We hire out rehabilitation equipment to homes and small clinics. We need a powered gait trainer: a rolling walking frame that supports a patient who can't walk unaided and moves both legs through a walking motion while a helper pushes.

1. Volume is 300 a year. Works cost should stay below €4,000 each.
2. It takes patients up to 100 kg and from 155 to 170 cm tall. Our technician sets the size once per hire, with ordinary hand tools.
3. Each hip swings through at least 40° and each knee through at least 45°, at an adjustable pace of up to 18 strides a minute. The feet must not drag.
4. The body support carries 1000 N and each forearm support 500 N. A patient may also put full weight, 1000 N, on one foot.
5. Patients board from behind, with one helper or a hoist.
6. It rolls straight through a doorway with 800 mm clear. It weighs no more than 75 kg, so that two people can load it into a van.
7. It runs six hours on a charge, from our fleet chargers: 25.2 V, 5 A, two-pole GX12 plug.
8. It will be assessed to IEC 60601-1. One press must stop the legs, even with a single fault in the stop circuit. Without power the legs hold still, yet a helper can free them without tools.
9. Between hires we wipe everything down with disinfectant and replace worn parts in our own workshop.

# The design

## What the patient asks of the machine

Body proportions for 155 to 170 cm give a thigh of 380 to 417 mm and 442 to 485 mm from knee to sole. One leg of a 100 kg patient weighs about 16 kg, and the mechanism adds 4 kg. Held 31° forward, they load the hip with 20 × 9.81 × 0.40 m × sin 31° = 40 N m. The lower leg loads the knee with about 14 N m.

The severe case is 1000 N on one footplate in mid-stride.

## Choosing the layout

| Choice | Taken | Rejected, and why |
|---|---|---|
| Leg drive | One crank moves hip and knee | A motor at each joint: two more motors, brakes and encoders, and cables across the hip. The cost aim decides. |
| Reduction | Two spur stages, 8:1 | One stage with a 17-tooth, module 2 pinion: the wheel is 8 × 34 = 272 mm across, in a cover 165 high |
| Body support | Saddle from below | Overhead sling: a mast above 1.9 m for a 170 cm patient, on a 640 mm track |
| Hip bearings | NJ 206 rollers | 6206 ball bearings: 11 kN static rating, against 16 kN from the coupler alone |

The price of the single crank is a fixed gait. Pace can change, but step shape can't.

## One crank, two joints

The crank sits 107 mm ahead of the hip. A 25 mm throw drives a 66 mm rocker through a 105 mm coupler, and the thigh swings from -15° to +31°. A second pin, at 27 mm, carries a straight rod to a 60 mm lever on the shank. The knee bends from about 4° to 56°, and hard stops in the knee block stand at 0° and 62°.

Each joint turns at most about half as fast as the crank, so the crank needs (40 + 14) × 0.5 = 27 N m even if both peaks coincided. The worm gear motor gives 4 × 8 × 0.92 = 29 N m rated, and 40 N m at its current limit. At 144 rpm it makes 144 / 8 = 18 strides a minute.

The motor is wound to do that from 17 V, and its brake opens from 17 V too: a nearly empty battery gives 6 × 3 = 18 V, and the leads may take 1 V. A motor for 160 rpm at 24 V would drop to about 160 × 17 / 24 = 113 rpm, or 14 strides. The faster winding draws 4.7 × 21.6 / 17 = 6 A instead of 4.7 A, and 8.2 A at its limit. Its 10 A fuse suits the harness, which has two 5 A cores a pole. The controller holds both motors together to 13 A, below the 15 A main fuse. As a full battery could drive the legs too fast, a trip on the board cuts both motors at a mean 20 V, about 21 strides a minute at rated load.

Without power, the motor's brake is good for 10 × 8 = 80 N m at the crank. A hand lever through the cover releases it. A slip clutch between brake and crank lets go first, at 68 to 75 N m, which is still above the estimated 58 N m that a patient standing on one heel puts on the crank.

## A whole patient on one heel

With the longest leg swung about 23° forward and its knee bent, the heel lies 270 mm behind the knee and the rod acts 56 mm ahead of it, so the rod pushes with 1000 × 270 / 56 = 4.8 kN. The hip shaft then sees about 520 N m. With the load in mid-sole on the shortest leg it sees 374 N m.

- **Hip shaft:** its 22 mm squares see about 4.8 × 520,000 / 22³ = 235 MPa in shear, so it is 42CrMo4.
- **Hip bearings:** the coupler pulls with 520 / 0.066 = 7.9 kN, 33 mm outside bearings 33 mm apart. That puts 16 kN on the outer one. Leg and sideways load bring it to 25 kN at most, against 36 kN.
- **Foot post:** the ball of the foot is 111 mm ahead of the post and 89 mm inboard. A 15.6 mm square post sees (111 + 89) × 1000 / 633 = 316 MPa above its block. It is pressed 22 mm into that block, so the weld below only retains it.

## A saddle that gets out of the way

The arm swings 90° down and back. A lockable gas spring holds it up. With 1000 N acting 45 mm behind the pivot and the spring 55 mm from it, the lock carries 0.8 kN. At the saddle's rear edge it carries 2.8 kN, against 7 kN. An electric actuator would need a third drive and lift a patient whom the helper or hoist lifts anyway.

## Fitting the frame between patient and doorway

The posts stand 640 mm apart and the drives reach inward from them. The outside is 702 mm over the casters. Inside, 350 mm remain between covers and 329 mm between hip pads.

Thigh and rod lengthen together in two 23 mm steps, and the shank in three of 28 mm. Upper frame and saddle rise in four steps of 24 mm. Bolts in drilled holes suffice, as size is set once per hire.

## Materials and processes at 300 a year

No form of this size repays a hard mould at this volume, so sheet, tube and bar do the work. Only the pads need simple moulds, and the control box is sawn from a 6063 extrusion.

| Family | Material | Process and what it asks |
|---|---|---|
| Posts, rails, bows | S355, S235 tube, mostly 28 × 2 | Bent: one radius per tube, straight ends for inserts |
| Crossbars | 42CrMo4 tube | Sawn and drilled; bolted, not welded |
| Thigh tube, hip hub, foot post | 42CrMo4 | Sawn or laser-cut; the hub's neck is hardened |
| Rod and shank tubes | S235, S355 | Sawn, drilled |
| Drive plates | 6061, 15 mm | Laser-cut; bearing seats bored in one set-up |
| Gears | C45, 42CrMo4 | Hobbed |
| Covers | 5052, 1.5 and 2.5 mm | Laser-cut, rolled, folded |
| Heel hoop | 5052, 2 mm | Laser-cut, rolled; all edges rounded to 0.8 mm before painting, as square ones can cut the patient |
| Pads | Skinned foam on plywood or sheet metal | Moulded; no stitched covers to soak |

Motors, bearings, gas spring, casters, wheels, battery, switches and lined bushes are bought.

## Stopping, charging and wiring

Six lithium-ion cells in series match the 25.2 V charger, and the control box has a two-pole GX12 socket for its 5 A. Six hours at 80% capacity take 6 × 70 / 21.6 / 0.8 = 24.3 Ah; 21 Ah would fall short after 8% ageing. Five 5 Ah cells in parallel make 25 Ah, and a new battery lasts 21.6 V × 25 Ah / 70 W = 7.7 h. The stop button opens two contacts. Each drops its own relay, and the relays are in series, so one welded contact can't keep the motors running: at worst about 25.2 / 47 = 0.5 A still passes the 47-ohm precharge resistor. The second contact also cuts the supply that holds the brakes open. Should it stick, the controller, which reads both contacts, must cut that supply.

One harness a side runs from control box to drive. No electric cable crosses a moving joint. Only the saddle's release cable does, at the lift pivot and at the gas spring's foot.

## Assembly and workshop access

Build the lower sides with their wheels, join them with crossbars and splice, and bolt in the lift. Drop each upper side into its posts, then fit the bench-built drive, the leg and the covers. Control box and pads go on last. The clutch nut lies behind the side panel. Forearm, chest and saddle pads unscrew from below or behind; hip and shin pads come off with their plates.

## Check against the brief

| Need | Verdict |
|---|---|
| 1 Cost | Not costed. One motor a leg, bolted settings and mould-free covers serve it; the works cost must be worked out against €4,000 before release. |
| 2 Size | Height met, within half a step of thigh and shank: 371 to 417 mm for 380 to 417, and 428 to 484 mm (512 with the shortest thigh) for 442 to 485. Hex keys and spanners set it. Missed for many patients near 100 kg, who are too broad for 329 mm between the hip pads. |
| 3 Motion | Angles met: 46° at the hip against 40°, about 52° at the knee against 45°. Pace met by calculation: 18 strides, even from a battery down to 18 V. The toe clears the floor by about 37 mm. |
| 4 Loads | Missed on one foot, the rest to be tested, see below |
| 5 Boarding | To be tested: the lowered saddle still stands 650 mm high |
| 6 Doorway, mass | Doorway met at 702 mm of 800 with casters in line; turned outward they span about 880. Mass is budgeted at 56 kg and may reach 65, against 75; to be weighed. |
| 7 Running time | To be tested, as the 70 W is still to be measured and the charging line's diode leaves the battery a little short of full: by calculation from full, 7.7 h with a new battery, and 0.8 × 7.7 = 6.2 h at 80% capacity. If the diode's loss takes that below 6 h, a MOSFET must replace it |
| 8 Stop, hold, release | Provided; to be tested to the standard |
| 9 Cleaning, wear parts | Wipeable skins and bolted parts; disinfectant resistance to be tested. Missed at the leg slots: a cloth can't clean between the brush strips' bristles, so a smooth seal must replace them. |

The one-heel case overloads the leg. The hub's 14.6 mm square neck sees about 970 MPa (419 N m in the leg's plane and 82 N m sideways, over 519 mm³) and relies on its hardened skin. The shank bar sees a little over 600 MPa beside a tapped hole. The crossbars are estimated at 320 MPa under the saddle's load, against the 400 MPa of item 1 below. At the saddle's rear edge the load has 464 / 364 = 1.27 times the leverage that it has under the hip axis, so up to 320 × 1.27 = 406 MPa; that position must be worked out before release, and may ask for a thicker tube.

Trade-offs I accept:

- The shank's third step goes only with the shortest thigh.
- Thigh and rod must be set alike; the knee stops catch a mismatch.
- Some knee-block dowels may need hand fitting.
- The current shunts are read without an amplifier, which leaves a small signal. This one stays open until its error is worked out against the gap between the 8.2 A limit and the 9.4 A trip.

The model that follows doesn't have these changes yet. Both hold up its release:

1. **Hub neck, shank bar and hip shaft:** IEC 60601-1 asks for a tensile safety factor of at least 2.5, so 42CrMo4 may see 1000 / 2.5 = 400 MPa. A 22 mm neck sees 6 × (501,000 + 49,000) / 22³ = 310 MPa even if item 2 moves each leg out by 98 / 2 = 49 mm; the bar, both tubes, the parts around them and the shaft's squares, at √3 × 235 = 407 MPa, must grow to match.
2. **Width:** there is no width setting, so many patients near 100 kg will be too broad for 329 mm. Widen the frame within the doorway's spare 800 - 702 = 98 mm; work out whether that suffices, and what the extra length does to the crossbars and, through the foot carriers, to the foot post.

design.py (build123d, millimetres) builds the pieces and their assembly, and ends with product, the parts list, where each made piece names the folder of its shop programs. Its other words: bodies: what moves as one, the first standing still; joins: how the copies of a body hold; joints: a tree, each at 0 in the pose drawn; holds_by: the pair that keeps a setting, or hand, or load; stops: copies that meet at the end of a range; loops: pins that close a linkage; couples: gears, screws, belts and cables; rolls: how it runs on the floor; cables: drawn only; order: each copy with the way it comes from, and how far; show: about six seconds of the product at work; along: threaded on before the wire is fixed; bends: pressed aside as the other moves; seat: steadied by a rider; carries: the load of its use; yearly: how many are made in a year; spec: the ratings, loads, sizes and flows of such a product; drives: what moves each axis; tools: tool points with their payload. Part 1 of 4:

FILE: design.py
"""Powered gait trainer: a walker frame with two crank-driven legs and a swing-up saddle. x forward, y to the patient's left."""

from functools import cache
from math import acos, atan2, cos, degrees, hypot, radians, sin, tan

from build123d import *


RIGHT, LEFT = -1, 1
SIDES = {RIGHT: "right", LEFT: "left"}
CLEAR = {3: 3.4, 4: 4.5, 5: 5.5, 6: 6.6, 8: 9}  # clearance holes
LEAD_IN = 0.5
HIP, LEG_Y = (-364, 880), 224  # the hip axis (x, z), and the plane of each leg

# ---- lower frame
TUBE_D, TUBE_WALL = 28, 2
TUBE_R = TUBE_D / 2
LIGHT_D, LIGHT_WALL = 25, 1.5
INSERT_D, INSERT_BORE = 23.6, 20  # unpainted, to enter the frame tube
POST_Y, POST_PITCH, POST_TOP = 320, 430, 793
RAIL_Z, UPPER_BAR_Z = 410, 690
BOW_X, BOW_Z, BOW_BEND, BOW_GAP = 228, 137, 85, 1
FRAME_BEND, LEG_BEND = 45, 52
LEG_KINK_Z, LEG_SLOPE, CASTER_X, CASTER_H = 350, 28, -716, 120
HOOP_X, HOOP_Z = -570, 694
LOCK_Z, LOCK_PITCH, LOCK_HOLES = 779, 24, 7  # upper frame and saddle go up one step for each step that thigh or shank is let out (two for the shank's third), four at most
STUB_START, STUB_COLLAR, STUB_END, STUB_BOLT, STUB_BORE = 10, 20, 75, 33, 18  # from the post's axis
SLIT_W, SLIT_L = 5, 52
SPLICE_L, SPLICE_BOLT = 130, 24
PLUG_FLANGE, PLUG_L, STEM_D = 3, 25, 12  # M12 caster stem
WHEEL_D, FRONT_WHEEL, REAR_WHEEL = 90, (34, 74), (28, 66)  # width and rim
AXLE_X, AXLE_Y, CASTER_TRAIL = 128, 308, 43
FORK_T, FORK_W, FORK_L, FORK_SKIRT, FORK_EYE = 3, 46, 98, 35, 11
LIFT_BOLT_Y, LINER_L = 32, 100  # a liner in each crossbar takes the bolts' clamp

# ---- upper frame
ARM_Z, UPRIGHT_FOOT, NOTCH_LAND = 1075, 797, 6
SPIGOT_D, SPIGOT_BORE, SPIGOT_FOOT, SPIGOT_TOP = 23.2, 19, 623, 862  # bare and waxed, with play for the raw bore and for weld distortion
MOUNT_D, MOUNT_RISE, MOUNT_COUNTERBORE = 18, 45, (14, 9)
HANDLE_X, HANDLE_DROP, HANDLE_L = -584, 62, 146
HORN_X, HORN_TURN, HORN_L = 66, 75, 80
GRIP_RAIL_Y, GRIP_RAIL_BACK, GRIP_KINK_X, GRIP_REACH = 218, -365, 18, (56, 100, 112)
GRIP_D, GRIP_BORE, GRIP_L = 33, 27, 110  # stretched over the tube
TUBE_PLUG = (1.5, 12, 24.8)  # head, shank, and over its ribs
TIE_X, TIE_SCREW, PAD_SLEEVE_D = (-340, -60), 20, 9.5
CHEST_HOLE_X, CHEST_HOLE_PITCH, CHEST_HOLES = -127, 40, 5
CHEST_BOLT_X = [CHEST_HOLE_X - n * CHEST_HOLE_PITCH for n in (2, 4)]
CHEST_X, CHEST_BACK, CHEST_BEND, CHEST_SCREW_Y = -134, -310, 42, 69
LOOP_Y, LOOP_Z = 131, 980
HIP_PLATE_T, HIP_PLATE_X, HIP_PLATE_Z, HIP_FLARE, HIP_FLARE_L = 3, (-312, -184), (968, 1087), 30, 32
HIP_PAD_T, HIP_PAD_H = 35, 86  # it stands proud of chest bow, bolt heads and drive cover
SADDLE_WASHER_D, SADDLE_WASHER_T = 20, 1.5  # they seat each hip plate between its two round tubes
HIP_PLATE_Y = GRIP_RAIL_Y - TUBE_R - SADDLE_WASHER_T - HIP_PLATE_T
CHEST_Y = HIP_PLATE_Y - SADDLE_WASHER_T - TUBE_R
SLEEVE_WALL, SLEEVE_L, SLEEVE_BOLTS = 1.2, 69, (11, 55)
GUARD_X, GUARD_Z, GUARD_BEND, GUARD_END_Y = 162, 962, 40, 143
SHELF_X, SHELF_Z = 122, 885
SHELF_T, SHELF_SIZE, SHELF_SCREWS, SHELF_WINDOW = 3, (84, 240), (60, 200), (-16, 28, 160)

# ---- pads: skinned PU foam on plywood
BOARD_T, BOARD_INSET, T_NUT_D, PAD_DRAFT, PAD_EDGE = 12, 6, 7.5, 1.5, 4
ARM_PAD_X, ARM_PAD_OUT, ARM_PAD_W, ARM_PAD_KINK, ARM_PAD_TAIL, ARM_PAD_H, ARM_PAD_CORNER = (-492, -24), 12, 130, -370, 28, 45, 12
CHEST_PAD, CHEST_PAD_CORNER, CHEST_PAD_Z = (280, 165, 55), 40, 1037
SADDLE_TOP, SADDLE_H, SADDLE_CORNER = HIP[1] - 85, 50, 24  # a seated hip joint is 85 above the seat
SADDLE_PLAN = [(-100, 90), (-25, 90), (40, 32), (90, 28)]  # half of it, from under the hip axis
SADDLE_PLATE, SADDLE_PLATE_T = [(-88, 45), (8, 45), (40, 20), (68, 18)], 3
SADDLE_SCREWS, SADDLE_SLIDE = [(x, y) for x in (-68, -12) for y in (-33, 33)], 24  # fore and aft, in slots

# ---- saddle lift
PIVOT, BAR_ROOT_Z = (-319, 605), 685
BAR, BAR_WALL, BAR_TAIL, BOX_CORNER = 25, 2, 16, 2.5
STAY_X, STAY_SLOPE = -18, 43
FLANGE_T, FLANGE_W, BAR_FLANGE_H, STAY_FLANGE_X = 4, 90, 44, (-42, 14)
PIVOT_SLEEVE_D = 18
LIFT_ARM, LIFT_ARM_GAP, LIFT_ARM_BACK, LIFT_ARM_BEND = 30, 26, 186, 90
LIFT_ARM_UP, SADDLE_BEAM_H = 146, 50  # the arm ends well below the saddle's top
# Two fishplates join arm and saddle beam. At the lowest step they lie along the beam; for the four higher ones they stand on end, with the beam at their top.
SADDLE_CHEEK_T, SADDLE_CHEEK_RIM, SADDLE_CHEEK_ROWS, SADDLE_HOLE_D = 3, 11, 6, 8.2
RELEASE_SHANK, RELEASE_HOLE, RELEASE_CLIPS, BOWDEN_D = 16, (-85, 10), (130, 215), 4  # button in the arm's end, cable hole in the arm, clips under the stay
CHEEK_T, CHEEK_L, LUG, LUG_R = 4, 72, (-52, -34), 11
STRUT_FOOT, STRUT_D, STRUT_ROD_D, STRUT_SHOWN, STRUT_EYE_W = (-60, 390), 25, 10, 124, 10
LIFT_RANGE = 90  # the saddle swings down and back to let the patient in, and bears weight only at the top

# ---- six-bar leg: the crank swings the thigh through a coupler and bends the knee through the rod
THIGH, KNEE_LEVER, KNEE_LEVER_RISE, ROD = 371, 60, 25, 357
CRANK_X, KNEE_THROW, HIP_THROW, HIP_PIN_LAG = 107, 27, 25, 20
COUPLER, ROCKER, ROCKER_LEAD = 105, 66, 11
CRANK_ANGLE = {RIGHT: -62, LEFT: 99}
PIN_D, BUSH_D, BUSH_L, PRESS = 10, 12, 5.5, 0.04  # the lift's pins and bushes
LEG_PIN_D, ROD_BUSH_D, COUPLER_PIN_D = 12, 16, 15
PIN_PLAY, END_PLAY = 0.07, 0.4  # a bush closes by up to 0.04 as it is pressed in
THIN_FLANGE, THICK_FLANGE = (17, 1.5), (29, 2.5)
LINED_WALL, KNEE_BUSH_L, KNEE_FLANGE = 1, 7, (20, 1)  # steel-backed PTFE bushes to ISO 3547
LEG_TUBE, LEG_WALL, ROD_TUBE, ROD_WALL, ROD_CORNER = 20, 2, 15, 1.5, 1.8
THIGH_WALL, THIGH_CORNER = 2.5, 3
TONGUE_PLAY = 0.4  # ground off the stock, so that the bolts draw the tube's walls onto the tongue
LINK_T, ROD_EYE_T, FOOT_POST = (size - 2 * wall - TONGUE_PLAY for size, wall in ((LEG_TUBE, THIGH_WALL), (ROD_TUBE, ROD_WALL), (LEG_TUBE, LEG_WALL)))
TONGUE_W, EYE_R, ROD_EYE_R, ROD_TONGUE_W = 14.6, 13, 14, 11.4
HUB_R, HUB_NECK, HUB_BLEND, HUB_MOUTH, HUB_TIP, HUB_BOLTS = 26, 66, 80, 80, 190, (115, 138)
THIGH_PITCH, THIGH_STEPS = 23, 2  # thigh and rod are let out together at their knee ends, to a thigh of 417
# The knee works from 4 to 57 degrees. A tail on the knee eye runs in a pocket of the knee block, whose two flanks are hard stops.
# Lengths are set with the leg parked straight: there a thigh let out further than its rod meets the stop 19 short of its bolt holes.
# A rod let out further than its thigh stalls on the other stop, in the slow trial turn at switch-on. At the clutch's limit a stop takes 165 N m, 40 MPa on the flank.
KNEE_STOPS, KNEE_TAIL, KNEE_TAIL_LEAD = (0, 62), 32, 12
KNEE_EYE_SHOULDER, KNEE_EYE_TIP, KNEE_EYE_HOLES = 25, 120, [36 + n * THIGH_PITCH for n in range(2 + THIGH_STEPS)]
ROD_EYE_SHOULDER, ROD_EYE_TIP, ROD_EYE_BOLTS = 21, 58, (29, 48)
LONG_EYE_TIP, LONG_EYE_HOLES = 110, [ROD_EYE_BOLTS[0] + n * THIGH_PITCH for n in range(2 + THIGH_STEPS)]
BUTT = 0.5  # between a tube's end and a shoulder
KNEE_HALF_T, KNEE_GAP, KNEE_SLOT, KNEE_R, KNEE_SLOT_DEPTH = 15, 0.3, 17, 16, 18  # the halves stand apart, and so squeeze the shank bar
KNEE_BOTTOM, KNEE_FOOT_X, KNEE_SHIN, KNEE_CORNER = -102, (-1, 35), (59, -50), 8
KNEE_DOWELS, DOWEL, DOWEL_DEPTH = [(1, -52), (42, -45)], (5, 16), 8.5  # ISO 2338; they keep the halves' pin holes in line
SHANK_X, SHANK_PITCH, SHANK_BOLT, SHANK_BAR, SHANK_BAR_Z = 17, 28, -58, 15, (-44, -255)
SHANK_TUBE_Z, FOOT_BOLTS = (-104, -412), (-371, -394)
SHANK_HOLES = [SHANK_BOLT - n * SHANK_PITCH for n in range(7)]
SHIN_T, SHIN_BEND, SHIN_H, SHIN_BACK, SHIN_ARM, SHIN_REACH, SHIN_SLOT, SHIN_AT = 5, 8, 42, 10, 104, 94, 36, 68
SHIN_X = {RIGHT: 121, LEFT: 95}  # as set in the bracket's slots
SHIN_PLATE, SHIN_WING, SHIN_SCREWS = (44, 88), (18, 30), 16
SHIN_PAD = (40, 56, 25)  # it stands proud of the wing and leaves the strap holes free
SOLE_Z, SOLE_T, SOLE_BEVEL, TREAD_T, FOOT_Y = -430, 10, 1.5, 2, 135
SOLE_POCKET = (100, 76, 6)  # under the forefoot: x, diameter and depth
HEEL_X, HEEL_R, WAIST_X, TOE_X, TOE_R, TOE_HOLES = -6, 49, 66, 128, 53, (142, 26, 8)
CARRIER_T, CARRIER_W, CARRIER_START, CARRIER_REACH, SOLE_SCREWS = 8, 74, 16, 126, (54, 54)  # it starts inboard of the shank, clear of the caster's pedal
FOOT_BLOCK, FOOT_BLOCK_H, FOOT_BLOCK_REACH, FOOT_POST_L = 30, 25, 33, 70
FOOT_SOCKET = 22  # the post is pressed so deep into the block: 1000 N on the forefoot put 90 MPa on the socket's walls, and the weld at the post's lower end only keeps it in
HOOP_T, HOOP_BAND, HOOP_FOOT, HOOP_SCREWS, HOOP_EYELET = 2, (68, 86), (10, 62, 32), (20, 52), (53, 25)
LEG_FRAME_T = 2 * KNEE_HALF_T + KNEE_GAP

# ---- drive: x from the hip axis, y levels from the middle of the frame
PLATE_T, INNER_Y, GAP = 15, 250, 26
GAP_Y = INNER_Y + PLATE_T
OUTER_Y = GAP_Y + GAP
FACE_Y = OUTER_Y + PLATE_T
HIP_BEARING, CRANK_BEARING, SMALL_BEARING = (30, 41, 62, 16), (25, 34.7, 52, 15), (12, 17.1, 28, 8)  # NJ 206, NJ 205 and 6001
SEAT_DEPTH, SEAT_LIP, SEAT_PRESS = 12, 3, 0.02  # N7 in the plates, m6 on hip and crank shaft
SEAL_T, SEAL_H, SEAL_INSET = 0.3, 2.5, 2.5  # Nilos rings shut both faces of each NJ bearing: type JV lies under the outer ring, type AV against the shaft's collar
HIP_SQUARE, CRANK_SQUARE, SQUARE_CORNER, SQUARE_PRESS = 22, 19, 1, 0.03  # the hubs are pressed on squares: 240 MPa on the flanks at 374 N m
SQUARE_KEY = 3  # two corners of each square are cut off, so that its hub goes on at one angle only
COLLAR, WASHER_D, SHAFT_TAP, END_TAP = 5, 30, (6, 18), (5, 14)
SLOW_MODULE, SLOW_PINION, SLOW_WHEEL = 2, 17, 51
FAST_MODULE, FAST_PINION, FAST_WHEEL = 1.5, 18, 48
BACKLASH = 0.15
LAY_X = CRANK_X + SLOW_MODULE * (SLOW_PINION + SLOW_WHEEL) / 2
MOTOR_X = LAY_X + FAST_MODULE * (FAST_PINION + FAST_WHEEL) / 2
RATIO = SLOW_WHEEL / SLOW_PINION * FAST_WHEEL / FAST_PINION
KEYS = {12: (4, 2.5, 1.8), 10: (3, 1.8, 1.4)}  # DIN 6885 by shaft: width, depth in the shaft, depth in the hub
WHEEL_Y, WHEEL_T, ROCKER_T, CRANK_T, COUPLER_T, WASHER_T = FACE_Y + 1, 12, 15, 12, 8, 4
WHEEL_HOLES, WASHER_RECESS = (5, 20, 32), 2  # count, size and radius; in the knee crank, so that the rod passes
CRANK_POCKET = (30, 130, 16, 10)  # in the knee crank's back, where the inner plate covers it: radius, half angle, width and depth
CRANK_Y = INNER_Y - 1 - CRANK_T
HUB_Y = LEG_Y - LINK_T / 2
COUPLER_Y = WHEEL_Y + WHEEL_T + WASHER_T + 1
ROCKER_R, LINK_R, COUPLER_W = 25, 15, 18
PIN_SEAT_D, PIN_SINK_D, PIN_COLLAR_D = 18, 20, 16  # crank and coupler pins are pressed in from behind, up to a countersunk head
CLIP_D, CLIP_T, CLIP_GROOVE = 20, 1.2, (10, 1.25)  # DIN 6799 10
PINION_W, PINION_SPACER = 13, (16, 3.5)
MOTOR_PINION_W, MOTOR_PINION_HUB, MOTOR_SHAFT = 12, (22, 10), (10, 36)
# The clutch is set by a nut on the countershaft's outer end, behind the side panel. Its springs press through pinion, spacers and bearing ring.
# Both gear meshes are greased; an O-ring round each lining keeps the grease out and the lining's dust in.
CLUTCH_D, CLUTCH_SEAT, CLUTCH_FLANGE_T, CLUTCH_WHEEL_T, PRESSER_T = 54, 16, 4, 10, 4.6
LINING_D, LINING_T, LINING_CORD = 48, 1.5, 1.8
LAY_FLOAT = 0.6  # the outer 6001 locates the countershaft, whose shoulder stands clear of the inner one; the clutch's stack varies by 0.4 at most
DISC_SPRING, DISC_SPRINGS = (12.2, 28, 1.5, 1.75), 4  # as fitted, 2780 N; in series they lose 9% of their force to 0.2 of wear
LOCK_NUT, TAB_WASHER, NUT_SLOT, CLUTCH_THREAD, TAB = (22, 4), (25, 1), (3, 2), (1, 9), (5, 6.2)  # KM1 and MB1; pitch and length; the pressure plate's two slots: width and floor
CLUTCH_FACE_Y = GAP_Y + 3 + CLUTCH_FLANGE_T
CLUTCH_WHEEL_Y = CLUTCH_FACE_Y + LINING_T
PRESSER_Y = CLUTCH_WHEEL_Y + CLUTCH_WHEEL_T + LINING_T
PILLAR_D, PILLAR_PILOT = 16, (10, 4)
PILLARS = [(x, way * y) for x, y in ((-32, 36), (LAY_X, 53)) for way in (1, -1)]
MOTOR_PILOT, MOTOR_BOLTS, MOTOR_HEAD, MOTOR_CAN, MOTOR_BRAKE, MOTOR_OFFSET = 32, (28, 56), (68, 65), (63, 100), (48, 14), 27
LEVER_PIVOT = (MOTOR_HEAD[0] / 2 + MOTOR_CAN[1] + 8, MOTOR_OFFSET, -MOTOR_HEAD[1] / 2 - 1)  # the brake's hand release, on the motor's axis
LEVER_L, LEVER_GRIP, LEVER_SWING, LEVER_SLOT = 76, (8, 32), 8, (15, 10)  # it stands out of the cover's inner wall, behind the control box
ENCODER_RING, ENCODER_HEAD, ENCODER_SCREWS = (54, 6), (14, 28, 12), 20
ENCODER_X = CRANK_X - ENCODER_RING[0] / 2 - 0.5 - ENCODER_HEAD[0] / 2
JUNCTION_AT, JUNCTION, JUNCTION_SCREWS = (294, -16), (22, 30, 22), 42
GUARD_T, CLIPS_X, CLIPS_Y, CABLE_CLIP = 0.8, (215, 130), -70, (14, 9, 5)  # gear guard; the clip's base, height and eye
WINDOWS = [(-66, 0, 38, 50), (234, 0, 68, 124), (291, 40, 22, 44), (332, 0, 34, 104), *[(x, way * y, *size) for x, y, *size in ((57, 42, 38, 40), (121, 48, 66, 26), (4, 54, 44, 20)) for way in (1, -1)]]  # middle and size
PLATE_FIT, PLATE_SHORT, PLATE_CORNER = 0.3, 1.5, 38  # the outer plate's room in the welded and painted cover: at its screws, at the front and in the corners

# ---- drive covers
WALL_T = 2.5  # the patient's hip leans on it
COVER_T, COVER_X, COVER_H, COVER_CORNER, COVER_Y = 1.5, (-463, 12), 165, 36, (175, 304)
LID_X, COVER_SCREW_X, COVER_SCREW_PITCH = (-421, -68), -394, 113
COVER_SCREWS = [COVER_SCREW_X + n * COVER_SCREW_PITCH for n in range(4)]
COVER_SCREW_Y = OUTER_Y + PLATE_T / 2
LEG_SLOT_X, LEG_SLOT_W, BRUSH = (-405, -186), 30, (38, 1.5)  # the two brushes, with bristles 30 long, meet and shut the slot from end to end
FINGER_ROOM = 18  # the slot runs on, to end 25 clear of thigh and rod
REAR_SCREWS, SEAM = (-25, 25), 0.5
VENT_D, VENT_Y, VENT_RISE = 8, 190, 7
PANEL_Y, PANEL_FRONT, PANEL_FRONT_H, PANEL_FLANGE_Y, PANEL_BEND, PANEL_FIT = 336.5, 21, 148, 292, 2, 0.15  # the springy flanges have room for both coats of paint

# ---- control box
BOX, BOX_L, BOX_R, BOX_WALL, BOX_X, END_T = 130, 274, 22, 2.5, 112, 3
BOX_Z = SHELF_Z + LIGHT_D / 2 + SHELF_T + BOX / 2
PORT, PORT_R = 55, 4.5
RIB_PITCH, RIB_COUNT, RIB_GROOVE = 8, 33, (2.5, 0.3)  # round grooves up the front and over the top: diameter and depth
END_RIBS = 13  # the same grooves run up both end plates
STOP_AT, STOP_HOLE = (-21, -110), 22
SWITCH_AT, SWITCH_HOLE, CHARGER_AT, CHARGER_HOLE = (-27, 17), 16, (-49, -6), 12
BREATHERS, BREATHER_D = ((-38, 50), (24, 50)), 3
BUZZER_Y, SOUND_HOLES = -52, (5, 4, 7, 40)  # in the back wall beside it: count, size, pitch and rise
KNOB_AT, BUTTONS_AT, KNOB_HOLE = (0, -15), {"start": (32, 12), "mode": (-32, 12)}, 7
SOCKET_Y, SOCKET_RISE, SOCKET_HOLE = 108, -26, 20  # GX20
TRAY_T, TRAY_RISE, TRAY_W, TRAY_L, TRAY_RIB, TRAY_SLOT = 2, -47, 122.5, 273, (4.5, 2), 2.8  # 0.8 of play a side in the raw extrusion's corners
BASE_RIB = (12, 5)
BATTERY = (80, 174, 75)  # 6S5P 21700, in four nested rows
BATTERY_STOP = (40, 12, 8)  # a rubber block at each end of the pack
BRIDGE_L, BRIDGE_FOOT, BRIDGE_SCREWS, BRIDGE_FOAM = 160, 56, (100, 120), 1.5
PCB, PCB_SCREWS, STANDOFF_L = (116, 172, 1.6), (60, 50), 8
PCB_RISE = TRAY_RISE + TRAY_T + BATTERY[2] + BRIDGE_FOAM + STANDOFF_L
# where each lead plugs into the board: which end, and how far forward; none lies behind the stop switch
PLUGS = {"switch": (RIGHT, 42), "charger": (RIGHT, 28.5), "stop": (RIGHT, 16.5), "right motor": (RIGHT, 2), "right encoder": (RIGHT, -47.5),
         "battery": (LEFT, 21), "start": (LEFT, 7.5), "left motor": (LEFT, -4.5), "knob": (LEFT, -21), "mode": (LEFT, -32.5), "left encoder": (LEFT, -47.5)}


# ================================================================ geometry helpers

def polar(r, angle, origin=(0, 0)):
    return (origin[0] + r * cos(radians(angle)), origin[1] + r * sin(radians(angle)))


def heading(a, b):
    return degrees(atan2(b[1] - a[1], b[0] - a[0]))


def span(a, b):
    return hypot(b[0] - a[0], b[1] - a[1])


def elbow(a, arm_a, b, arm_b):
    """The joint of two links from a and b, to the right of the line from a to b."""
    d = span(a, b)
    return polar(arm_a, heading(a, b) - degrees(acos((arm_a**2 + d**2 - arm_b**2) / (2 * arm_a * d))), a)


def gait(crank):
    """Pins (x, z) and link angles of a leg at one crank angle."""
    centre = (HIP[0] + CRANK_X, HIP[1])
    hip_pin, crank_pin = polar(HIP_THROW, crank - HIP_PIN_LAG, centre), polar(KNEE_THROW, crank, centre)
    rocker_pin = elbow(HIP, ROCKER, hip_pin, COUPLER)
    hip = heading(HIP, rocker_pin) + 90 - ROCKER_LEAD
    knee = polar(THIGH, hip - 90, HIP)
    rod_pin = elbow(knee, KNEE_LEVER, crank_pin, ROD)
    shank = heading(knee, rod_pin) - KNEE_LEVER_RISE
    return dict(centre=centre, hip_pin=hip_pin, crank_pin=crank_pin, rocker_pin=rocker_pin, knee=knee, rod_pin=rod_pin, hip=hip, shank=shank, bend=hip - shank)


def stepped(steps, chamfer=LEAD_IN, bore=False):
    """The (r, z) outline of turned steps (diameter, length[, chamfer]) from z = 0, with a chamfer on each edge that stands out."""
    points, z, out = [], 0, -1 if bore else 1
    for n, (d, length, *own) in enumerate(steps):
        c, r = own[0] if own else chamfer, d / 2
        rise = [out * (r - steps[k][0] / 2) if 0 <= k < len(steps) else r for k in (n - 1, n + 1)]
        first, last = (c if h > c else 0 for h in rise)
        points += [(r - out * first, z), (r, z + first)] if first else [(r, z)]
        z += length
        points += [(r, z - last), (r - out * last, z)] if last else [(r, z)]
    return points


def turned(outside, inside=None):
    """A round piece along z from its outer and inner (r, z) outlines."""
    inside = inside or [(0, outside[0][1]), (0, outside[-1][1])]
    with BuildPart() as piece:
        with BuildSketch(Plane.XZ):
            Polygon(*outside, *inside[::-1], align=None)
        revolve(axis=Axis.Z)
    return piece.part


def ring(d, bore, length):
    return turned(stepped([(d, length)], 0), stepped([(bore, length)], 0))


def bore_at(point, way, d, length=60, centred=True):
    """Cuts a round hole along way, in the part being built."""
    with Locations(Plane(point, z_dir=way)):
        Cylinder(d / 2, length, align=(Align.CENTER, Align.CENTER, Align.CENTER if centred else Align.MIN), mode=Mode.SUBTRACT)


def tapped_at(point, way, size, depth):
    """Cuts a blind tapped hole with the drill's hole and point beyond it, in the part being built."""
    r = TAP_DRILL[size] / 2
    drilled = depth + 3 * PITCH[size]
    with Locations(Plane(point, z_dir=way)):
        add(turned([(size / 2, 0), (size / 2, depth), (r, depth), (r, drilled), (0.01, drilled + r * tan(radians(31)))]), mode=Mode.SUBTRACT)


PITCH = {3: 0.5, 4: 0.7, 5: 0.8, 6: 1, 8: 1.25, 12: 1.75}
TAP_DRILL = {3: 2.5, 4: 3.3, 5: 4.2, 6: 5, 8: 6.8, 12: 10.2}


def bent_tube(path, radius, d=TUBE_D, wall=TUBE_WALL):
    with BuildPart() as tube:
        with BuildLine() as centre:
            FilletPolyline(*path, radius=radius)
        with BuildSketch(Plane(path[0], z_dir=Vector(path[1]) - Vector(path[0]))):
            Circle(d / 2)
            Circle(d / 2 - wall, mode=Mode.SUBTRACT)
        sweep(path=centre.wire())
    return tube.part


def box_tube(size, wall, corner, start, end):
    """Square tube along z."""
    with BuildPart() as tube:
        with BuildSketch(Plane.XY.offset(start)):
            RectangleRounded(size, size, corner)
            RectangleRounded(size - 2 * wall, size - 2 * wall, corner - wall, mode=Mode.SUBTRACT)
        extrude(amount=end - start)
    return tube.part


def plate(sketch, t, centred=False):
    with BuildPart() as piece:
        extrude(sketch, amount=t / 2 if centred else t, dir=(0, 0, 1), both=centred)
    return piece.part


def holes(points, d):
    """Cuts round holes in the sketch being built."""
    with Locations(*points):
        Circle(d / 2, mode=Mode.SUBTRACT)


def grid(size):
    return [(i * size[0] / 2, j * size[1] / 2) for i in (-1, 1) for j in (-1, 1)]


def symmetric(half, corner):
    """A rounded outline about the x axis, from the corners of its +y half in order of rising x."""
    with BuildSketch() as outline:
        Polygon(*[(x, -y) for x, y in half], *half[::-1], align=None)
        fillet(outline.vertices(), corner)
    return outline.sketch


def lever(a, r_a, b, r_b):
    """Adds two round ends and the taper between them to the sketch being built."""
    way, flare = heading(a, b), degrees(acos((r_a - r_b) / span(a, b)))
    Polygon(polar(r_a, way - flare, a), polar(r_b, way - flare, b), polar(r_b, way + flare, b), polar(r_a, way + flare, a), align=None)
    for centre, r in ((a, r_a), (b, r_b)):
        with Locations(centre):
            Circle(r)


def k_factor(radius, t):
    return 0.38 if radius <= t else 0.43 if radius <= 3 * t else 0.5


def allowance(angle, radius, t):
    return radians(abs(angle)) * (radius + k_factor(radius, t) * t)


def folded(flat, t, bends):
    """Sheet metal from its flat pattern. bends: (x where it starts, angle, inside radius), square to x; the panel at x = 0 stays flat."""
    def strip(a, b):
        return (flat & Face(Wire.make_polygon([(a, -1000), (b, -1000), (b, 1000), (a, 1000)]))).faces()

    with BuildPart() as sheet:
        for way in (1, -1):
            place, edge = Location(), 0
            for start, angle, radius in [*sorted((b for b in bends if b[0] * way > 0), key=lambda b: abs(b[0])), (2000 * way, 0, 0)]:
                for face in strip(edge, start):
                    add(place * Solid.extrude(face, (0, 0, t)))
                if not angle:
                    break
                zone, turn, level = way * allowance(angle, radius, t), -way * angle, t + radius if angle > 0 else -radius
                about = lambda share: Pos(start, 0, level) * Rot(0, turn * share, 0) * Pos(-start, 0, -level)

                def section(face, share):
                    x = start + share * zone
                    cut = (face & Edge.make_line((x, -1000), (x, 1000))).bounding_box()
                    return place * about(share) * Wire.make_polygon([(start, cut.min.Y, 0), (start, cut.max.Y, 0), (start, cut.max.Y, t), (start, cut.min.Y, t)])

                marks = sorted({0, 1, *((v.X - start) / zone for v in flat.vertices() if 0.001 < (v.X - start) / zone < 0.999)})
                for a, b in (pair for pair in zip(marks, marks[1:]) if pair[1] - pair[0] > 0.001):
                    for face in strip(start + a * zone, start + b * zone):
                        box = face.bounding_box()
                        if box.size.X * box.size.Y - face.area < 0.01:
                            outline = Wire.make_polygon([(start, box.min.Y, 0), (start, box.max.Y, 0), (start, box.max.Y, t), (start, box.min.Y, t)])
                            add(place * about(a) * Solid.revolve(Face(outline), abs(turn) * (b - a), Axis((start, 0, level), (0, turn, 0))))
                        else:  # a curved edge runs through the bend
                            add(Solid.make_loft([section(face, a + (b - a) * n / 6) for n in range(7)]))
                place, edge = place * about(1) * Pos(-zone, 0, 0), start + zone
    return sheet.part


# ================================================================ lower frame; posts have their origin on the floor under the post

X, Y, Z = (1, 0, 0), (0, 1, 0), (0, 0, 1)
POST_BOLTS = [LOCK_Z, LOCK_Z - 2 * LOCK_PITCH]
FRONT_POST = [(0, 0, POST_TOP), (0, 0, BOW_Z), (BOW_X, 0, BOW_Z), (BOW_X, POST_Y - BOW_GAP / 2, BOW_Z)]
on_leg = lambda x: (x + POST_PITCH, 0, LEG_KINK_Z + (x + POST_PITCH) * tan(radians(LEG_SLOPE)))
REAR_POST = [(0, 0, POST_TOP), (0, 0, LEG_KINK_Z), on_leg(CASTER_X), (CASTER_X + POST_PITCH, 0, CASTER_H + PLUG_FLANGE)]
BRACE_HOOP = [(0, 0, HOOP_Z), (HOOP_X + POST_PITCH, 0, HOOP_Z), on_leg(HOOP_X)]
LEG_WAY = (cos(radians(LEG_SLOPE)), 0, sin(radians(LEG_SLOPE)))
RAIL_L, CROSSBAR_L = (length - 2 * STUB_COLLAR - BUTT for length in (POST_PITCH, 2 * POST_Y))
RAIL_BOLT = STUB_BOLT - STUB_COLLAR - BUTT / 2


def clamp_slit(point, way, across):
    """The slit that lets a bolt draw a tube's end onto its insert."""
    with BuildSketch(Plane(point, x_dir=way, z_dir=across)) as slit:
        SlotOverall(2 * SLIT_L, SLIT_W)
    extrude(slit.sketch, amount=TUBE_D, both=True, mode=Mode.SUBTRACT)


def mirrored(part):
    with BuildPart() as piece:
        add(part)
        mirror(about=Plane.XZ, mode=Mode.REPLACE)
    return piece.part


@cache
def make_front_post_right():
    with BuildPart() as post:
        add(bent_tube(FRONT_POST, BOW_BEND))
        for z in POST_BOLTS:
            bore_at((0, 0, z), X, CLEAR[6])
        bore_at((BOW_X, POST_Y - SPLICE_BOLT, BOW_Z), Z, CLEAR[6])
        clamp_slit((BOW_X, POST_Y, BOW_Z), Y, X)
    return post.part


def make_front_post_left():
    return mirrored(make_front_post_right())


def make_rear_post():
    with BuildPart() as post:
        add(bent_tube(REAR_POST, LEG_BEND))
        for z in POST_BOLTS:
            bore_at((0, 0, z), X, CLEAR[6])
    return post.part


def make_brace_hoop():
    with BuildPart() as hoop:
        add(bent_tube(BRACE_HOOP, FRAME_BEND, LIGHT_D, LIGHT_WALL))
        bore_at(BRACE_HOOP[0], Z, TUBE_D)
        bore_at(BRACE_HOOP[-1], LEG_WAY, TUBE_D, 90)
    return hoop.part


def slit_tube(length, bolt_way=None):
    """A rail along x, with a slit and an upright bolt hole at each end."""
    with BuildPart() as rail:
        with BuildSketch(Plane.YZ):
            Circle(TUBE_R)
            Circle(TUBE_R - TUBE_WALL, mode=Mode.SUBTRACT)
        extrude(amount=length / 2, both=True)
        for end in (1, -1):
            bore_at((end * (length / 2 - RAIL_BOLT), 0, 0), Z, CLEAR[6])
            clamp_slit((end * length / 2, 0, 0), X, Y)
            if bolt_way:
                bore_at((end * LIFT_BOLT_Y, 0, 0), bolt_way, CLEAR[8])
    return rail.part


def make_side_rail():
    return slit_tube(RAIL_L)


def make_lower_crossbar():
    return slit_tube(CROSSBAR_L, Z)


def make_upper_crossbar():
    return slit_tube(CROSSBAR_L, Y)


STUB = stepped([(TUBE_D, STUB_COLLAR - STUB_START, 0), (INSERT_D, STUB_END - STUB_COLLAR, 1)])
STUB[:1] = [(STUB_START - 0.2, 0), (TUBE_R, TUBE_R - STUB_START + 0.2)]  # weld bevel, so that two stubs meet at a post
SPLICE = stepped([(INSERT_D, SPLICE_L)])
LINER = stepped([(INSERT_D, LINER_L)])
SPIGOT = stepped([(SPIGOT_D, UPRIGHT_FOOT - SPIGOT_FOOT), (INSERT_D, SPIGOT_TOP - UPRIGHT_FOOT)])
CASTER_PLUG = stepped([(TUBE_D, PLUG_FLANGE, 0), (INSERT_D, PLUG_L)])
MOUNT_BUSH = stepped([(MOUNT_D - 0.1, TUBE_D)])
MOUNT_BORE = stepped([(CLEAR[8], TUBE_D - MOUNT_COUNTERBORE[1]), MOUNT_COUNTERBORE], 0)


def make_stub():
    with BuildPart() as stub:
        add(turned(STUB, stepped([(STUB_BORE, STUB_END - STUB_START)], 0)))
        bore_at((0, 0, -STUB_START), X, TUBE_D)
        bore_at((0, 0, STUB_BOLT - STUB_START), X, CLEAR[6])
    return stub.part


def make_splice():
    with BuildPart() as splice:
        add(turned(SPLICE, stepped([(INSERT_BORE, SPLICE_L)], 0)))
        for way in (1, -1):
            bore_at((0, 0, SPLICE_L / 2 + way * SPLICE_BOLT), X, CLEAR[6])
    return splice.part


def make_crossbar_liner():
    with BuildPart() as liner:
        add(turned(LINER, stepped([(STUB_BORE, LINER_L)], 0)))
        for way in (1, -1):
            bore_at((0, 0, LINER_L / 2 + way * LIFT_BOLT_Y), X, CLEAR[8])
    return liner.part


def make_caster_plug():
    return turned(CASTER_PLUG, stepped([(STEM_D, PLUG_FLANGE + PLUG_L)], 0))


FORK_DROP = BOW_Z - TUBE_R - WHEEL_D / 2
FORK_BENDS = [(FORK_W / 2 - 2 * FORK_T, -90, FORK_T)]  # too deep a U for the brake: two halves, welded under the tube


def fork_flat():
    below_top = FORK_BENDS[0][0] + allowance(90, FORK_T, FORK_T) - 2 * FORK_T
    skirt, axle = below_top + FORK_SKIRT, (below_top + FORK_DROP, 0)
    corner = (skirt, FORK_L / 2)
    touch = polar(FORK_EYE, heading(axle, corner) - degrees(acos(FORK_EYE / span(axle, corner))), axle)
    with BuildSketch() as flat:
        Polygon((0, -corner[1]), (skirt, -corner[1]), (touch[0], -touch[1]), touch, corner, (0, corner[1]), align=None)
        with Locations(axle):
            Circle(FORK_EYE)
        holes([axle], 8.4)
    return flat.sketch


def make_fork_half():
    return folded(fork_flat(), FORK_T, FORK_BENDS)


# ================================================================ upper frame; rails have their origin on the rail's axis over the front post

MOUNT_Z = [HIP[1] - MOUNT_RISE, HIP[1] + MOUNT_RISE]
UPRIGHT_L = ARM_Z - NOTCH_LAND - UPRIGHT_FOOT
handle_end, horn_end = polar(HANDLE_L, 180 + HANDLE_DROP, (HANDLE_X, 0)), polar(HORN_L, HORN_TURN, (HORN_X, 0))
ARM_RAIL = [(handle_end[0], 0, handle_end[1]), (HANDLE_X, 0, 0), (HORN_X, 0, 0), (*horn_end, 0)]
GRIP_RAIL = [(GRIP_RAIL_BACK, 0, 0), (GRIP_KINK_X, 0, 0), (GRIP_KINK_X + GRIP_REACH[0], *GRIP_REACH[1:])]
CHEST_HOLES_X = [CHEST_HOLE_X - n * CHEST_HOLE_PITCH for n in range(CHEST_HOLES)]
TIE_SPAN = POST_Y - GRIP_RAIL_Y
CHEST_BOW = [(CHEST_BACK, -CHEST_Y, 0), (CHEST_X, -CHEST_Y, 0), (CHEST_X, CHEST_Y, 0), (CHEST_BACK, CHEST_Y, 0)]
CHEST_LOOP = [(0, -LOOP_Y, -NOTCH_LAND), (0, -LOOP_Y, LOOP_Z - ARM_Z), (0, LOOP_Y, LOOP_Z - ARM_Z), (0, LOOP_Y, -NOTCH_LAND)]
GUARD_RAIL = [(0, 0, 0), (0, 0, GUARD_Z - UPRIGHT_FOOT), (GUARD_X - TUBE_D, 0, GUARD_Z - UPRIGHT_FOOT), (GUARD_X - TUBE_D, POST_Y - GUARD_END_Y, GUARD_Z - UPRIGHT_FOOT)]
SHELF_BOW = [(NOTCH_LAND, -POST_Y, 0), (SHELF_X - TUBE_D, -POST_Y, 0), (SHELF_X - TUBE_D, POST_Y, 0), (NOTCH_LAND, POST_Y, 0)]
SPIGOT_HOLES = [LOCK_Z - n * LOCK_PITCH - SPIGOT_FOOT for n in range(LOCK_HOLES)]


def make_upright():
    with BuildPart() as upright:
        add(ring(TUBE_D, TUBE_D - 2 * TUBE_WALL, UPRIGHT_L))
        bore_at((0, 0, ARM_Z - UPRIGHT_FOOT), X, TUBE_D)
        for z in MOUNT_Z:
            bore_at((0, 0, z - UPRIGHT_FOOT), Y, MOUNT_D)
    return upright.part


def make_spigot():
    with BuildPart() as spigot:
        add(turned(SPIGOT, stepped([(SPIGOT_BORE, SPIGOT_TOP - SPIGOT_FOOT)], 0)))
        for z in SPIGOT_HOLES:
            bore_at((0, 0, z), X, CLEAR[6])
        bore_at((0, 0, MOUNT_Z[0] - SPIGOT_FOOT), Y, MOUNT_D)
    return spigot.part


def make_mount_bush():
    return turned(MOUNT_BUSH, MOUNT_BORE)


def make_guard_sleeve():
    with BuildPart() as sleeve:
        add(ring(TUBE_D, TUBE_D - 2 * SLEEVE_WALL, SLEEVE_L))
        for z in SLEEVE_BOLTS:
            bore_at((0, 0, z), Y, CLEAR[6])
    return sleeve.part


@cache
def make_arm_rail_right():
    return bent_tube(ARM_RAIL, FRAME_BEND)


def make_arm_rail_left():
    return mirrored(make_arm_rail_right())


@cache
def make_grip_rail_right():
    with BuildPart() as rail:
        add(bent_tube(GRIP_RAIL, FRAME_BEND))
        for x in CHEST_HOLES_X:
            bore_at((x, 0, 0), Y, CLEAR[6])
    return rail.part


def make_grip_rail_left():
    return mirrored(make_grip_rail_right())


def make_rail_tie():
    with BuildPart() as tie:
        with BuildSketch(Plane.XZ):
            Circle(TUBE_R)
            Circle(TUBE_R - TUBE_WALL, mode=Mode.SUBTRACT)
        extrude(amount=TIE_SPAN / 2 - NOTCH_LAND, both=True)
        for end in (1, -1):
            bore_at((0, end * TIE_SPAN / 2, 0), X, TUBE_D)
            bore_at((0, end * TIE_SCREW, 0), Z, PAD_SLEEVE_D)
    return tie.part


PAD_SLEEVE_L = TUBE_D + 1  # it stands out as a seat for the screw's head
PAD_SLEEVE = stepped([(PAD_SLEEVE_D - 0.1, PAD_SLEEVE_L)], 0.3)


def make_pad_sleeve():
    """Welded through a tube, so that a pad's screw clamps solid steel."""
    return turned(PAD_SLEEVE, stepped([(CLEAR[6], PAD_SLEEVE_L)], 0))


def make_chest_bow():
    with BuildPart() as bow:
        add(bent_tube(CHEST_BOW, CHEST_BEND))
        for s in SIDES:
            bore_at((CHEST_X, s * CHEST_SCREW_Y, 0), X, PAD_SLEEVE_D)
            for x in CHEST_BOLT_X:
                bore_at((x, s * CHEST_Y, 0), Y, CLEAR[6])
    return bow.part


def make_chest_loop():
    with BuildPart() as loop:
        add(bent_tube(CHEST_LOOP, CHEST_BEND))
        for s in SIDES:
            bore_at((0, s * LOOP_Y, 0), Y, TUBE_D)
            bore_at((0, s * CHEST_SCREW_Y, LOOP_Z - ARM_Z), X, PAD_SLEEVE_D)
    return loop.part


@cache
def make_guard_rail_right():
    with BuildPart() as rail:
        add(bent_tube(GUARD_RAIL, GUARD_BEND, LIGHT_D, LIGHT_WALL))
        for z in SLEEVE_BOLTS:
            bore_at((0, 0, z), Y, CLEAR[6])
    return rail.part


def make_guard_rail_left():
    return mirrored(make_guard_rail_right())


def make_shelf_bow():
    with BuildPart() as bow:
        add(bent_tube(SHELF_BOW, GUARD_BEND, LIGHT_D, LIGHT_WALL))
        for s in SIDES:
            bore_at((0, s * POST_Y, 0), Z, LIGHT_D)
    return bow.part


def shelf_flat():
    with BuildSketch() as flat:
        RectangleRounded(*SHELF_SIZE, 8)
        holes(grid(SHELF_SCREWS), CLEAR[5])
        with Locations((SHELF_WINDOW[0], 0)):
            RectangleRounded(*SHELF_WINDOW[1:], 8, mode=Mode.SUBTRACT)
    return flat.sketch


def make_shelf_plate():
    return plate(shelf_flat(), SHELF_T)


# ================================================================ pads

ARM_PAD_SCREWS = [(x, TIE_SPAN / 2 + way * TIE_SCREW) for x in TIE_X for way in (1, -1)]
CHEST_PAD_SCREWS = [(s * CHEST_SCREW_Y, z - CHEST_PAD_Z) for s in SIDES for z in (ARM_Z, LOOP_Z)]
HIP_PLATE_L = HIP_PLATE_X[1] - HIP_PLATE_X[0]


def arm_pad_plan():
    (back, front), inner = ARM_PAD_X, ARM_PAD_W - ARM_PAD_OUT
    with BuildSketch() as plan:
        Polygon((back, -ARM_PAD_OUT), (front, -ARM_PAD_OUT), (front, inner), (ARM_PAD_KINK, inner), (back, ARM_PAD_TAIL - ARM_PAD_OUT), align=None)
        fillet(plan.vertices(), ARM_PAD_CORNER)
    return plan.sketch


def chest_pad_plan():
    with BuildSketch() as plan:
        RectangleRounded(*CHEST_PAD[:2], CHEST_PAD_CORNER)
    return plan.sketch


def saddle_plan():
    return symmetric(SADDLE_PLAN, SADDLE_CORNER)


def pad_board(plan, screws):
    with BuildPart() as board:
        with BuildSketch():
            add(plan)
            offset(amount=-BOARD_INSET)
            holes(screws, T_NUT_D)
        extrude(amount=BOARD_T)
    return board.part


def cushion(plan, height, edge=PAD_EDGE, board=True):
    """Moulded in one with its skin; its skirt hides the board."""
    with BuildPart() as pad:
        extrude(plan, amount=height, dir=Z, taper=PAD_DRAFT)
        fillet(pad.edges().group_by(Axis.Z)[-1], edge)
        if board:
            with BuildSketch():
                add(plan)
                offset(amount=LEAD_IN - BOARD_INSET)
            extrude(amount=BOARD_T, taper=PAD_DRAFT, mode=Mode.SUBTRACT)
    return pad.part


def make_arm_board():
    return pad_board(arm_pad_plan(), ARM_PAD_SCREWS)


@cache
def make_arm_cushion_right():
    return cushion(arm_pad_plan(), ARM_PAD_H)


def make_arm_cushion_left():
    return mirrored(make_arm_cushion_right())


def make_chest_board():
    return pad_board(chest_pad_plan(), CHEST_PAD_SCREWS)


def make_chest_cushion():
    return cushion(chest_pad_plan(), CHEST_PAD[2], 2 * PAD_EDGE)


def make_saddle_board():
    return pad_board(saddle_plan(), SADDLE_SCREWS)


def make_saddle_cushion():
    return cushion(saddle_plan(), SADDLE_H, 4 * PAD_EDGE)


HIP_PLATE_BENDS = [(-HIP_PLATE_L, HIP_FLARE, HIP_PLATE_T)]


def hip_plate_flat(s):
    """Origin at the front edge, level with the rail; the rear end flares outward under the rail."""
    length, (low, high) = HIP_PLATE_L + allowance(HIP_FLARE, HIP_PLATE_T, HIP_PLATE_T) + HIP_FLARE_L, (z - ARM_Z for z in HIP_PLATE_Z)
    corners = [(0, low), (0, high), (4 - HIP_PLATE_L, high), (4 - HIP_PLATE_L, -TUBE_R - 3), (-length, -TUBE_R - 3), (-length, low)]
    with BuildSketch() as flat:
        Polygon(*[(x, -s * z) for x, z in corners][::-s], align=None)
        fillet(flat.vertices(), 3)
        holes([(x - HIP_PLATE_X[1], 0) for x in CHEST_BOLT_X], CLEAR[6])
    return flat.sketch

def make_hip_plate_right():
    return folded(hip_plate_flat(RIGHT), HIP_PLATE_T, HIP_PLATE_BENDS)


def make_hip_plate_left():
    return folded(hip_plate_flat(LEFT), HIP_PLATE_T, HIP_PLATE_BENDS)


def make_hip_pad():
    with BuildSketch() as plan:
        RectangleRounded(HIP_PLATE_L - 4, HIP_PAD_H, 12)
    return cushion(plan.sketch, HIP_PAD_T, 2 * PAD_EDGE, board=False)


# ================================================================ saddle lift

BAR_ROOT = (-TUBE_R - FLANGE_T, BAR_ROOT_Z)
BAR_L, BAR_SLOPE = span(PIVOT, BAR_ROOT), heading(PIVOT, BAR_ROOT)
STAY_FOOT, STAY_FORK = (STAY_X, RAIL_Z + TUBE_R + FLANGE_T), STAY_SLOPE + BAR_SLOPE
STAY_L = (span(PIVOT, STAY_FOOT) * sin(radians(BAR_SLOPE - heading(PIVOT, STAY_FOOT))) - BAR / 2) / sin(radians(STAY_FORK))
LIFT_ARM_PATH = [(-LIFT_ARM_GAP, 0, 0), (-LIFT_ARM_BACK, 0, 0), (-LIFT_ARM_BACK, 0, LIFT_ARM_UP)]
lug_at = lambda lift: polar(hypot(*LUG), heading((0, 0), LUG) + lift, PIVOT)
STRUT_L, STRUT_STROKE = span(STRUT_FOOT, lug_at(0)), span(STRUT_FOOT, lug_at(0)) - span(STRUT_FOOT, lug_at(LIFT_RANGE))
PIVOT_SLEEVE_L = LIFT_ARM - 2 * THIN_FLANGE[1] - 0.2
PIVOT_SLEEVE = stepped([(PIVOT_SLEEVE_D - 0.1, PIVOT_SLEEVE_L)], 0.3)
STRUT_SPACER_L = (LIFT_ARM - STRUT_EYE_W) / 2 - 0.1
STRUT_SPACER = stepped([(PIN_COLLAR_D, STRUT_SPACER_L)], 0.3)
SADDLE_POST_X = PIVOT[0] - LIFT_ARM_BACK
SADDLE_JOINT = (SADDLE_POST_X + LIFT_ARM / 2, SADDLE_TOP - SADDLE_H - SADDLE_PLATE_T - SADDLE_BEAM_H / 2)  # where the beam's axis meets the arm's face
SADDLE_BOLTS = grid((LOCK_PITCH, LOCK_PITCH))  # about that point: two through the arm, two through the beam
LIFT_ARM_HOLES = [(SADDLE_JOINT[0] + x - PIVOT[0], 0, SADDLE_JOINT[1] + z - PIVOT[1]) for x, z in SADDLE_BOLTS[:2]]
SADDLE_BEAM_HOLES = [(z, 0, x) for x, z in SADDLE_BOLTS[2:]]
SADDLE_BEAM_L, SADDLE_BEAM_NOSE = HIP[0] + SADDLE_PLATE[-1][0] - SADDLE_BEAM_H / 2 - SADDLE_JOINT[0], 45


def mitre(z, angle, keep):
    """Saws the part being built off through its axis at z, the cut rising by angle along x."""
    split(bisect_by=Plane((0, 0, z), z_dir=(-sin(radians(angle)), 0, cos(radians(angle)))), keep=keep)


def make_lift_bar():
    with BuildPart() as bar:
        add(box_tube(BAR, BAR_WALL, BOX_CORNER, -BAR_TAIL, BAR_L + BAR))
        mitre(BAR_L, -BAR_SLOPE, Keep.BOTTOM)
        bore_at((0, 0, 0), Y, PIVOT_SLEEVE_D)
    return bar.part


def make_lift_stay():
    with BuildPart() as stay:
        add(box_tube(BAR, BAR_WALL, BOX_CORNER, -BAR, STAY_L + BAR))
        mitre(0, 90 - STAY_SLOPE, Keep.TOP)
        mitre(STAY_L, 90 - STAY_FORK, Keep.BOTTOM)
    return stay.part


def flange_flat(x0, x1):
    with BuildSketch() as flat:
        with Locations(((x0 + x1) / 2, 0)):
            RectangleRounded(x1 - x0, FLANGE_W, 5)
        holes([(0, s * LIFT_BOLT_Y) for s in SIDES], CLEAR[8])
    return flat.sketch


def bar_flange_flat():
    return flange_flat(BAR_ROOT_Z - UPPER_BAR_Z - BAR_FLANGE_H / 2, BAR_ROOT_Z - UPPER_BAR_Z + BAR_FLANGE_H / 2)


def stay_flange_flat():
    return flange_flat(*STAY_FLANGE_X)


def make_bar_flange():
    return plate(bar_flange_flat(), FLANGE_T)


def make_stay_flange():
    return plate(stay_flange_flat(), FLANGE_T)


def stay_cheek_flat():
    """Origin at the gas spring's lower eye."""
    along = lambda distance, up: polar(up, 90 - STAY_SLOPE, polar(distance, 180 - STAY_SLOPE, (STAY_FOOT[0] - STRUT_FOOT[0], STAY_FOOT[1] - STRUT_FOOT[1])))
    top, low = along(52, BAR / 2 - 4), along(18, BAR / 2 - 4)
    with BuildSketch() as flat:
        Polygon((-13, -13), (13, -13), (13, low[1] - 14), low, top, (-13, top[1] - 28), align=None)
        fillet(flat.vertices(), 4)
        holes([(0, 0)], 8.4)
    return flat.sketch


def make_stay_cheek():
    return plate(stay_cheek_flat(), CHEEK_T, centred=True)


def make_pivot_sleeve():
    return turned(PIVOT_SLEEVE, stepped([(BUSH_D, PIVOT_SLEEVE_L)], 0))


def make_lift_arm():
    with BuildPart() as arm:
        with BuildLine() as centre:
            FilletPolyline(*LIFT_ARM_PATH, radius=LIFT_ARM_BEND)
        with BuildSketch(Plane.YZ.offset(-LIFT_ARM_GAP)):
            RectangleRounded(LIFT_ARM, LIFT_ARM, BOX_CORNER)
            RectangleRounded(LIFT_ARM - 2 * BAR_WALL, LIFT_ARM - 2 * BAR_WALL, BOX_CORNER - BAR_WALL, mode=Mode.SUBTRACT)
        sweep(path=centre.wire())
        bore_at((RELEASE_HOLE[0], 0, 0), Y, RELEASE_HOLE[1], centred=False)
        for centre in LIFT_ARM_HOLES:
            bore_at(centre, Y, SADDLE_HOLE_D)
    return arm.part


def saddle_cheek_flat():
    """Origin in the middle of its first four holes."""
    with BuildSketch() as flat:
        with Locations(((SADDLE_CHEEK_ROWS / 2 - 1) * LOCK_PITCH, 0)):
            RectangleRounded((SADDLE_CHEEK_ROWS - 1) * LOCK_PITCH + 2 * SADDLE_CHEEK_RIM, LOCK_PITCH + 2 * SADDLE_CHEEK_RIM, SADDLE_CHEEK_RIM)
            with GridLocations(LOCK_PITCH, LOCK_PITCH, SADDLE_CHEEK_ROWS, 2):
                Circle(SADDLE_HOLE_D / 2, mode=Mode.SUBTRACT)
    return flat.sketch


def make_saddle_cheek():
    return plate(saddle_cheek_flat(), SADDLE_CHEEK_T, centred=True)


def make_saddle_beam():
    """Runs under the saddle to its nose: 1000 N under the hip axis bend the fishplates with 95 MPa, and load a bolt with 5.8 kN and the gas spring's lock with 0.8 kN."""
    with BuildPart() as beam:
        with BuildSketch(Plane.XY.offset(BUTT)):
            RectangleRounded(SADDLE_BEAM_H, LIFT_ARM, BOX_CORNER)
            RectangleRounded(SADDLE_BEAM_H - 2 * BAR_WALL, LIFT_ARM - 2 * BAR_WALL, BOX_CORNER - BAR_WALL, mode=Mode.SUBTRACT)
        extrude(amount=SADDLE_BEAM_L + SADDLE_BEAM_H)
        mitre(SADDLE_BEAM_L, SADDLE_BEAM_NOSE, Keep.BOTTOM)
        for centre in SADDLE_BEAM_HOLES:
            bore_at(centre, Y, SADDLE_HOLE_D)
    return beam.part


def arm_cheek_flat():
    """Origin at the pivot; the lug under it takes the gas spring."""
    r = LIFT_ARM / 2 - 2
    with BuildSketch() as flat:
        lever((0, 0), r, (r - CHEEK_L, 0), r)
        lever((r - CHEEK_L + 2, -2), r - 2, LUG, LUG_R)
        lever((-LIFT_ARM_GAP, 0), r - 2, LUG, LUG_R)
        holes([(0, 0), LUG], PIN_D + 0.2)
    return flat.sketch


def make_arm_cheek():
    return plate(arm_cheek_flat(), CHEEK_T, centred=True)


def saddle_plate_flat():
    with BuildSketch() as flat:
        add(symmetric(SADDLE_PLATE, 8))
        with Locations(*SADDLE_SCREWS):
            SlotCenterToCenter(SADDLE_SLIDE, CLEAR[6], mode=Mode.SUBTRACT)
    return flat.sketch


def make_saddle_plate():
    return plate(saddle_plate_flat(), SADDLE_PLATE_T)


def make_strut_spacer():
    return turned(STRUT_SPACER, stepped([(PIN_D + 0.2, STRUT_SPACER_L)], 0))


def pin_outline(d, shank):
    return stepped([(PIN_COLLAR_D, 2.5), (d - PIN_PLAY, shank)])


def headed_pin(d, shank):
    """A pivot pin through a fork; a screw and washer in its end keep it in."""
    outline = pin_outline(d, shank)
    with BuildPart() as pin:
        add(turned(outline))
        tapped_at((0, 0, outline[-1][1]), (0, 0, -1), *END_TAP)
    return pin.part


LIFT_GRIP = LIFT_ARM + 2 * CHEEK_T
LIFT_PIN_L = LIFT_GRIP + 0.4  # the washer seats on the pin and leaves the fork free


def make_lift_pin():
    return headed_pin(PIN_D, LIFT_PIN_L)


# ================================================================ drive; z points outboard, and the plates serve both sides turned over

SHAFTS = [((0, 0), HIP_BEARING), ((CRANK_X, 0), CRANK_BEARING), ((LAY_X, 0), SMALL_BEARING)]
MOTOR_SCREWS = [(MOTOR_X + x, y) for x, y in grid(MOTOR_BOLTS)]
ENCODER_HOLES = [(ENCODER_X, way * ENCODER_SCREWS / 2) for way in (1, -1)]
JUNCTION_HOLES = [(JUNCTION_AT[0], JUNCTION_AT[1] + way * JUNCTION_SCREWS / 2) for way in (1, -1)]
MOUNT_HOLES = [(x - HIP[0], way * MOUNT_RISE) for x in (0, -POST_PITCH) for way in (1, -1)]
PROFILE_L, PROFILE_H, PROFILE_X = COVER_X[1] - COVER_X[0] - 2 * COVER_T, COVER_H - 2 * COVER_T, sum(COVER_X) / 2 - HIP[0]
EDGE_TAP = (4, 10)
EDGE_HOLES = [((x - HIP[0], way * (PROFILE_H / 2 - PLATE_FIT), PLATE_T / 2), (0, -way, 0)) for x in COVER_SCREWS for way in (1, -1)]
EDGE_HOLES += [((PROFILE_X - PROFILE_L / 2 + PLATE_FIT, y, PLATE_T / 2), X) for y in REAR_SCREWS]


def cover_profile():
    """The inside of the drive cover, seen from the side."""
    with BuildSketch() as profile:
        with Locations((PROFILE_X, 0)):
            RectangleRounded(PROFILE_L, PROFILE_H, COVER_CORNER - COVER_T)
    return profile.sketch


def plate_profile():
    with BuildSketch() as profile:
        with Locations((PROFILE_X + (PLATE_FIT - PLATE_SHORT) / 2, 0)):
            RectangleRounded(PROFILE_L - PLATE_FIT - PLATE_SHORT, PROFILE_H - 2 * PLATE_FIT, PLATE_CORNER)
    return profile.sketch


def inner_plate_flat():
    (back, back_y), (front, front_y), nose = PILLARS[0], PILLARS[2], MOTOR_X + MOTOR_HEAD[0] / 2
    half = [(back - 12, back_y + 12), (0, back_y + 12), (36, 38), (front - 50, 38), (front - 14, front_y + 12), (front + 14, front_y + 12), (nose - 8, MOTOR_HEAD[0] / 2)]
    with BuildSketch() as flat:
        add(symmetric(half, 10))
        holes([(MOTOR_X, 0)], MOTOR_PILOT - 1)
        for centre, bearing in SHAFTS:
            holes([centre], bearing[2] - 2 * SEAT_LIP)
        with Locations((51, 0)):
            RectangleRounded(22, 44, 8, mode=Mode.SUBTRACT)
    return flat.sketch


def outer_plate_flat():
    with BuildSketch() as flat:
        add(plate_profile())
        for centre, bearing in SHAFTS:
            holes([centre], bearing[2] - 2 * SEAT_LIP)
        for x, y, length, height in WINDOWS:
            with Locations((x, y)):
                RectangleRounded(length, height, 8, mode=Mode.SUBTRACT)
    return flat.sketch
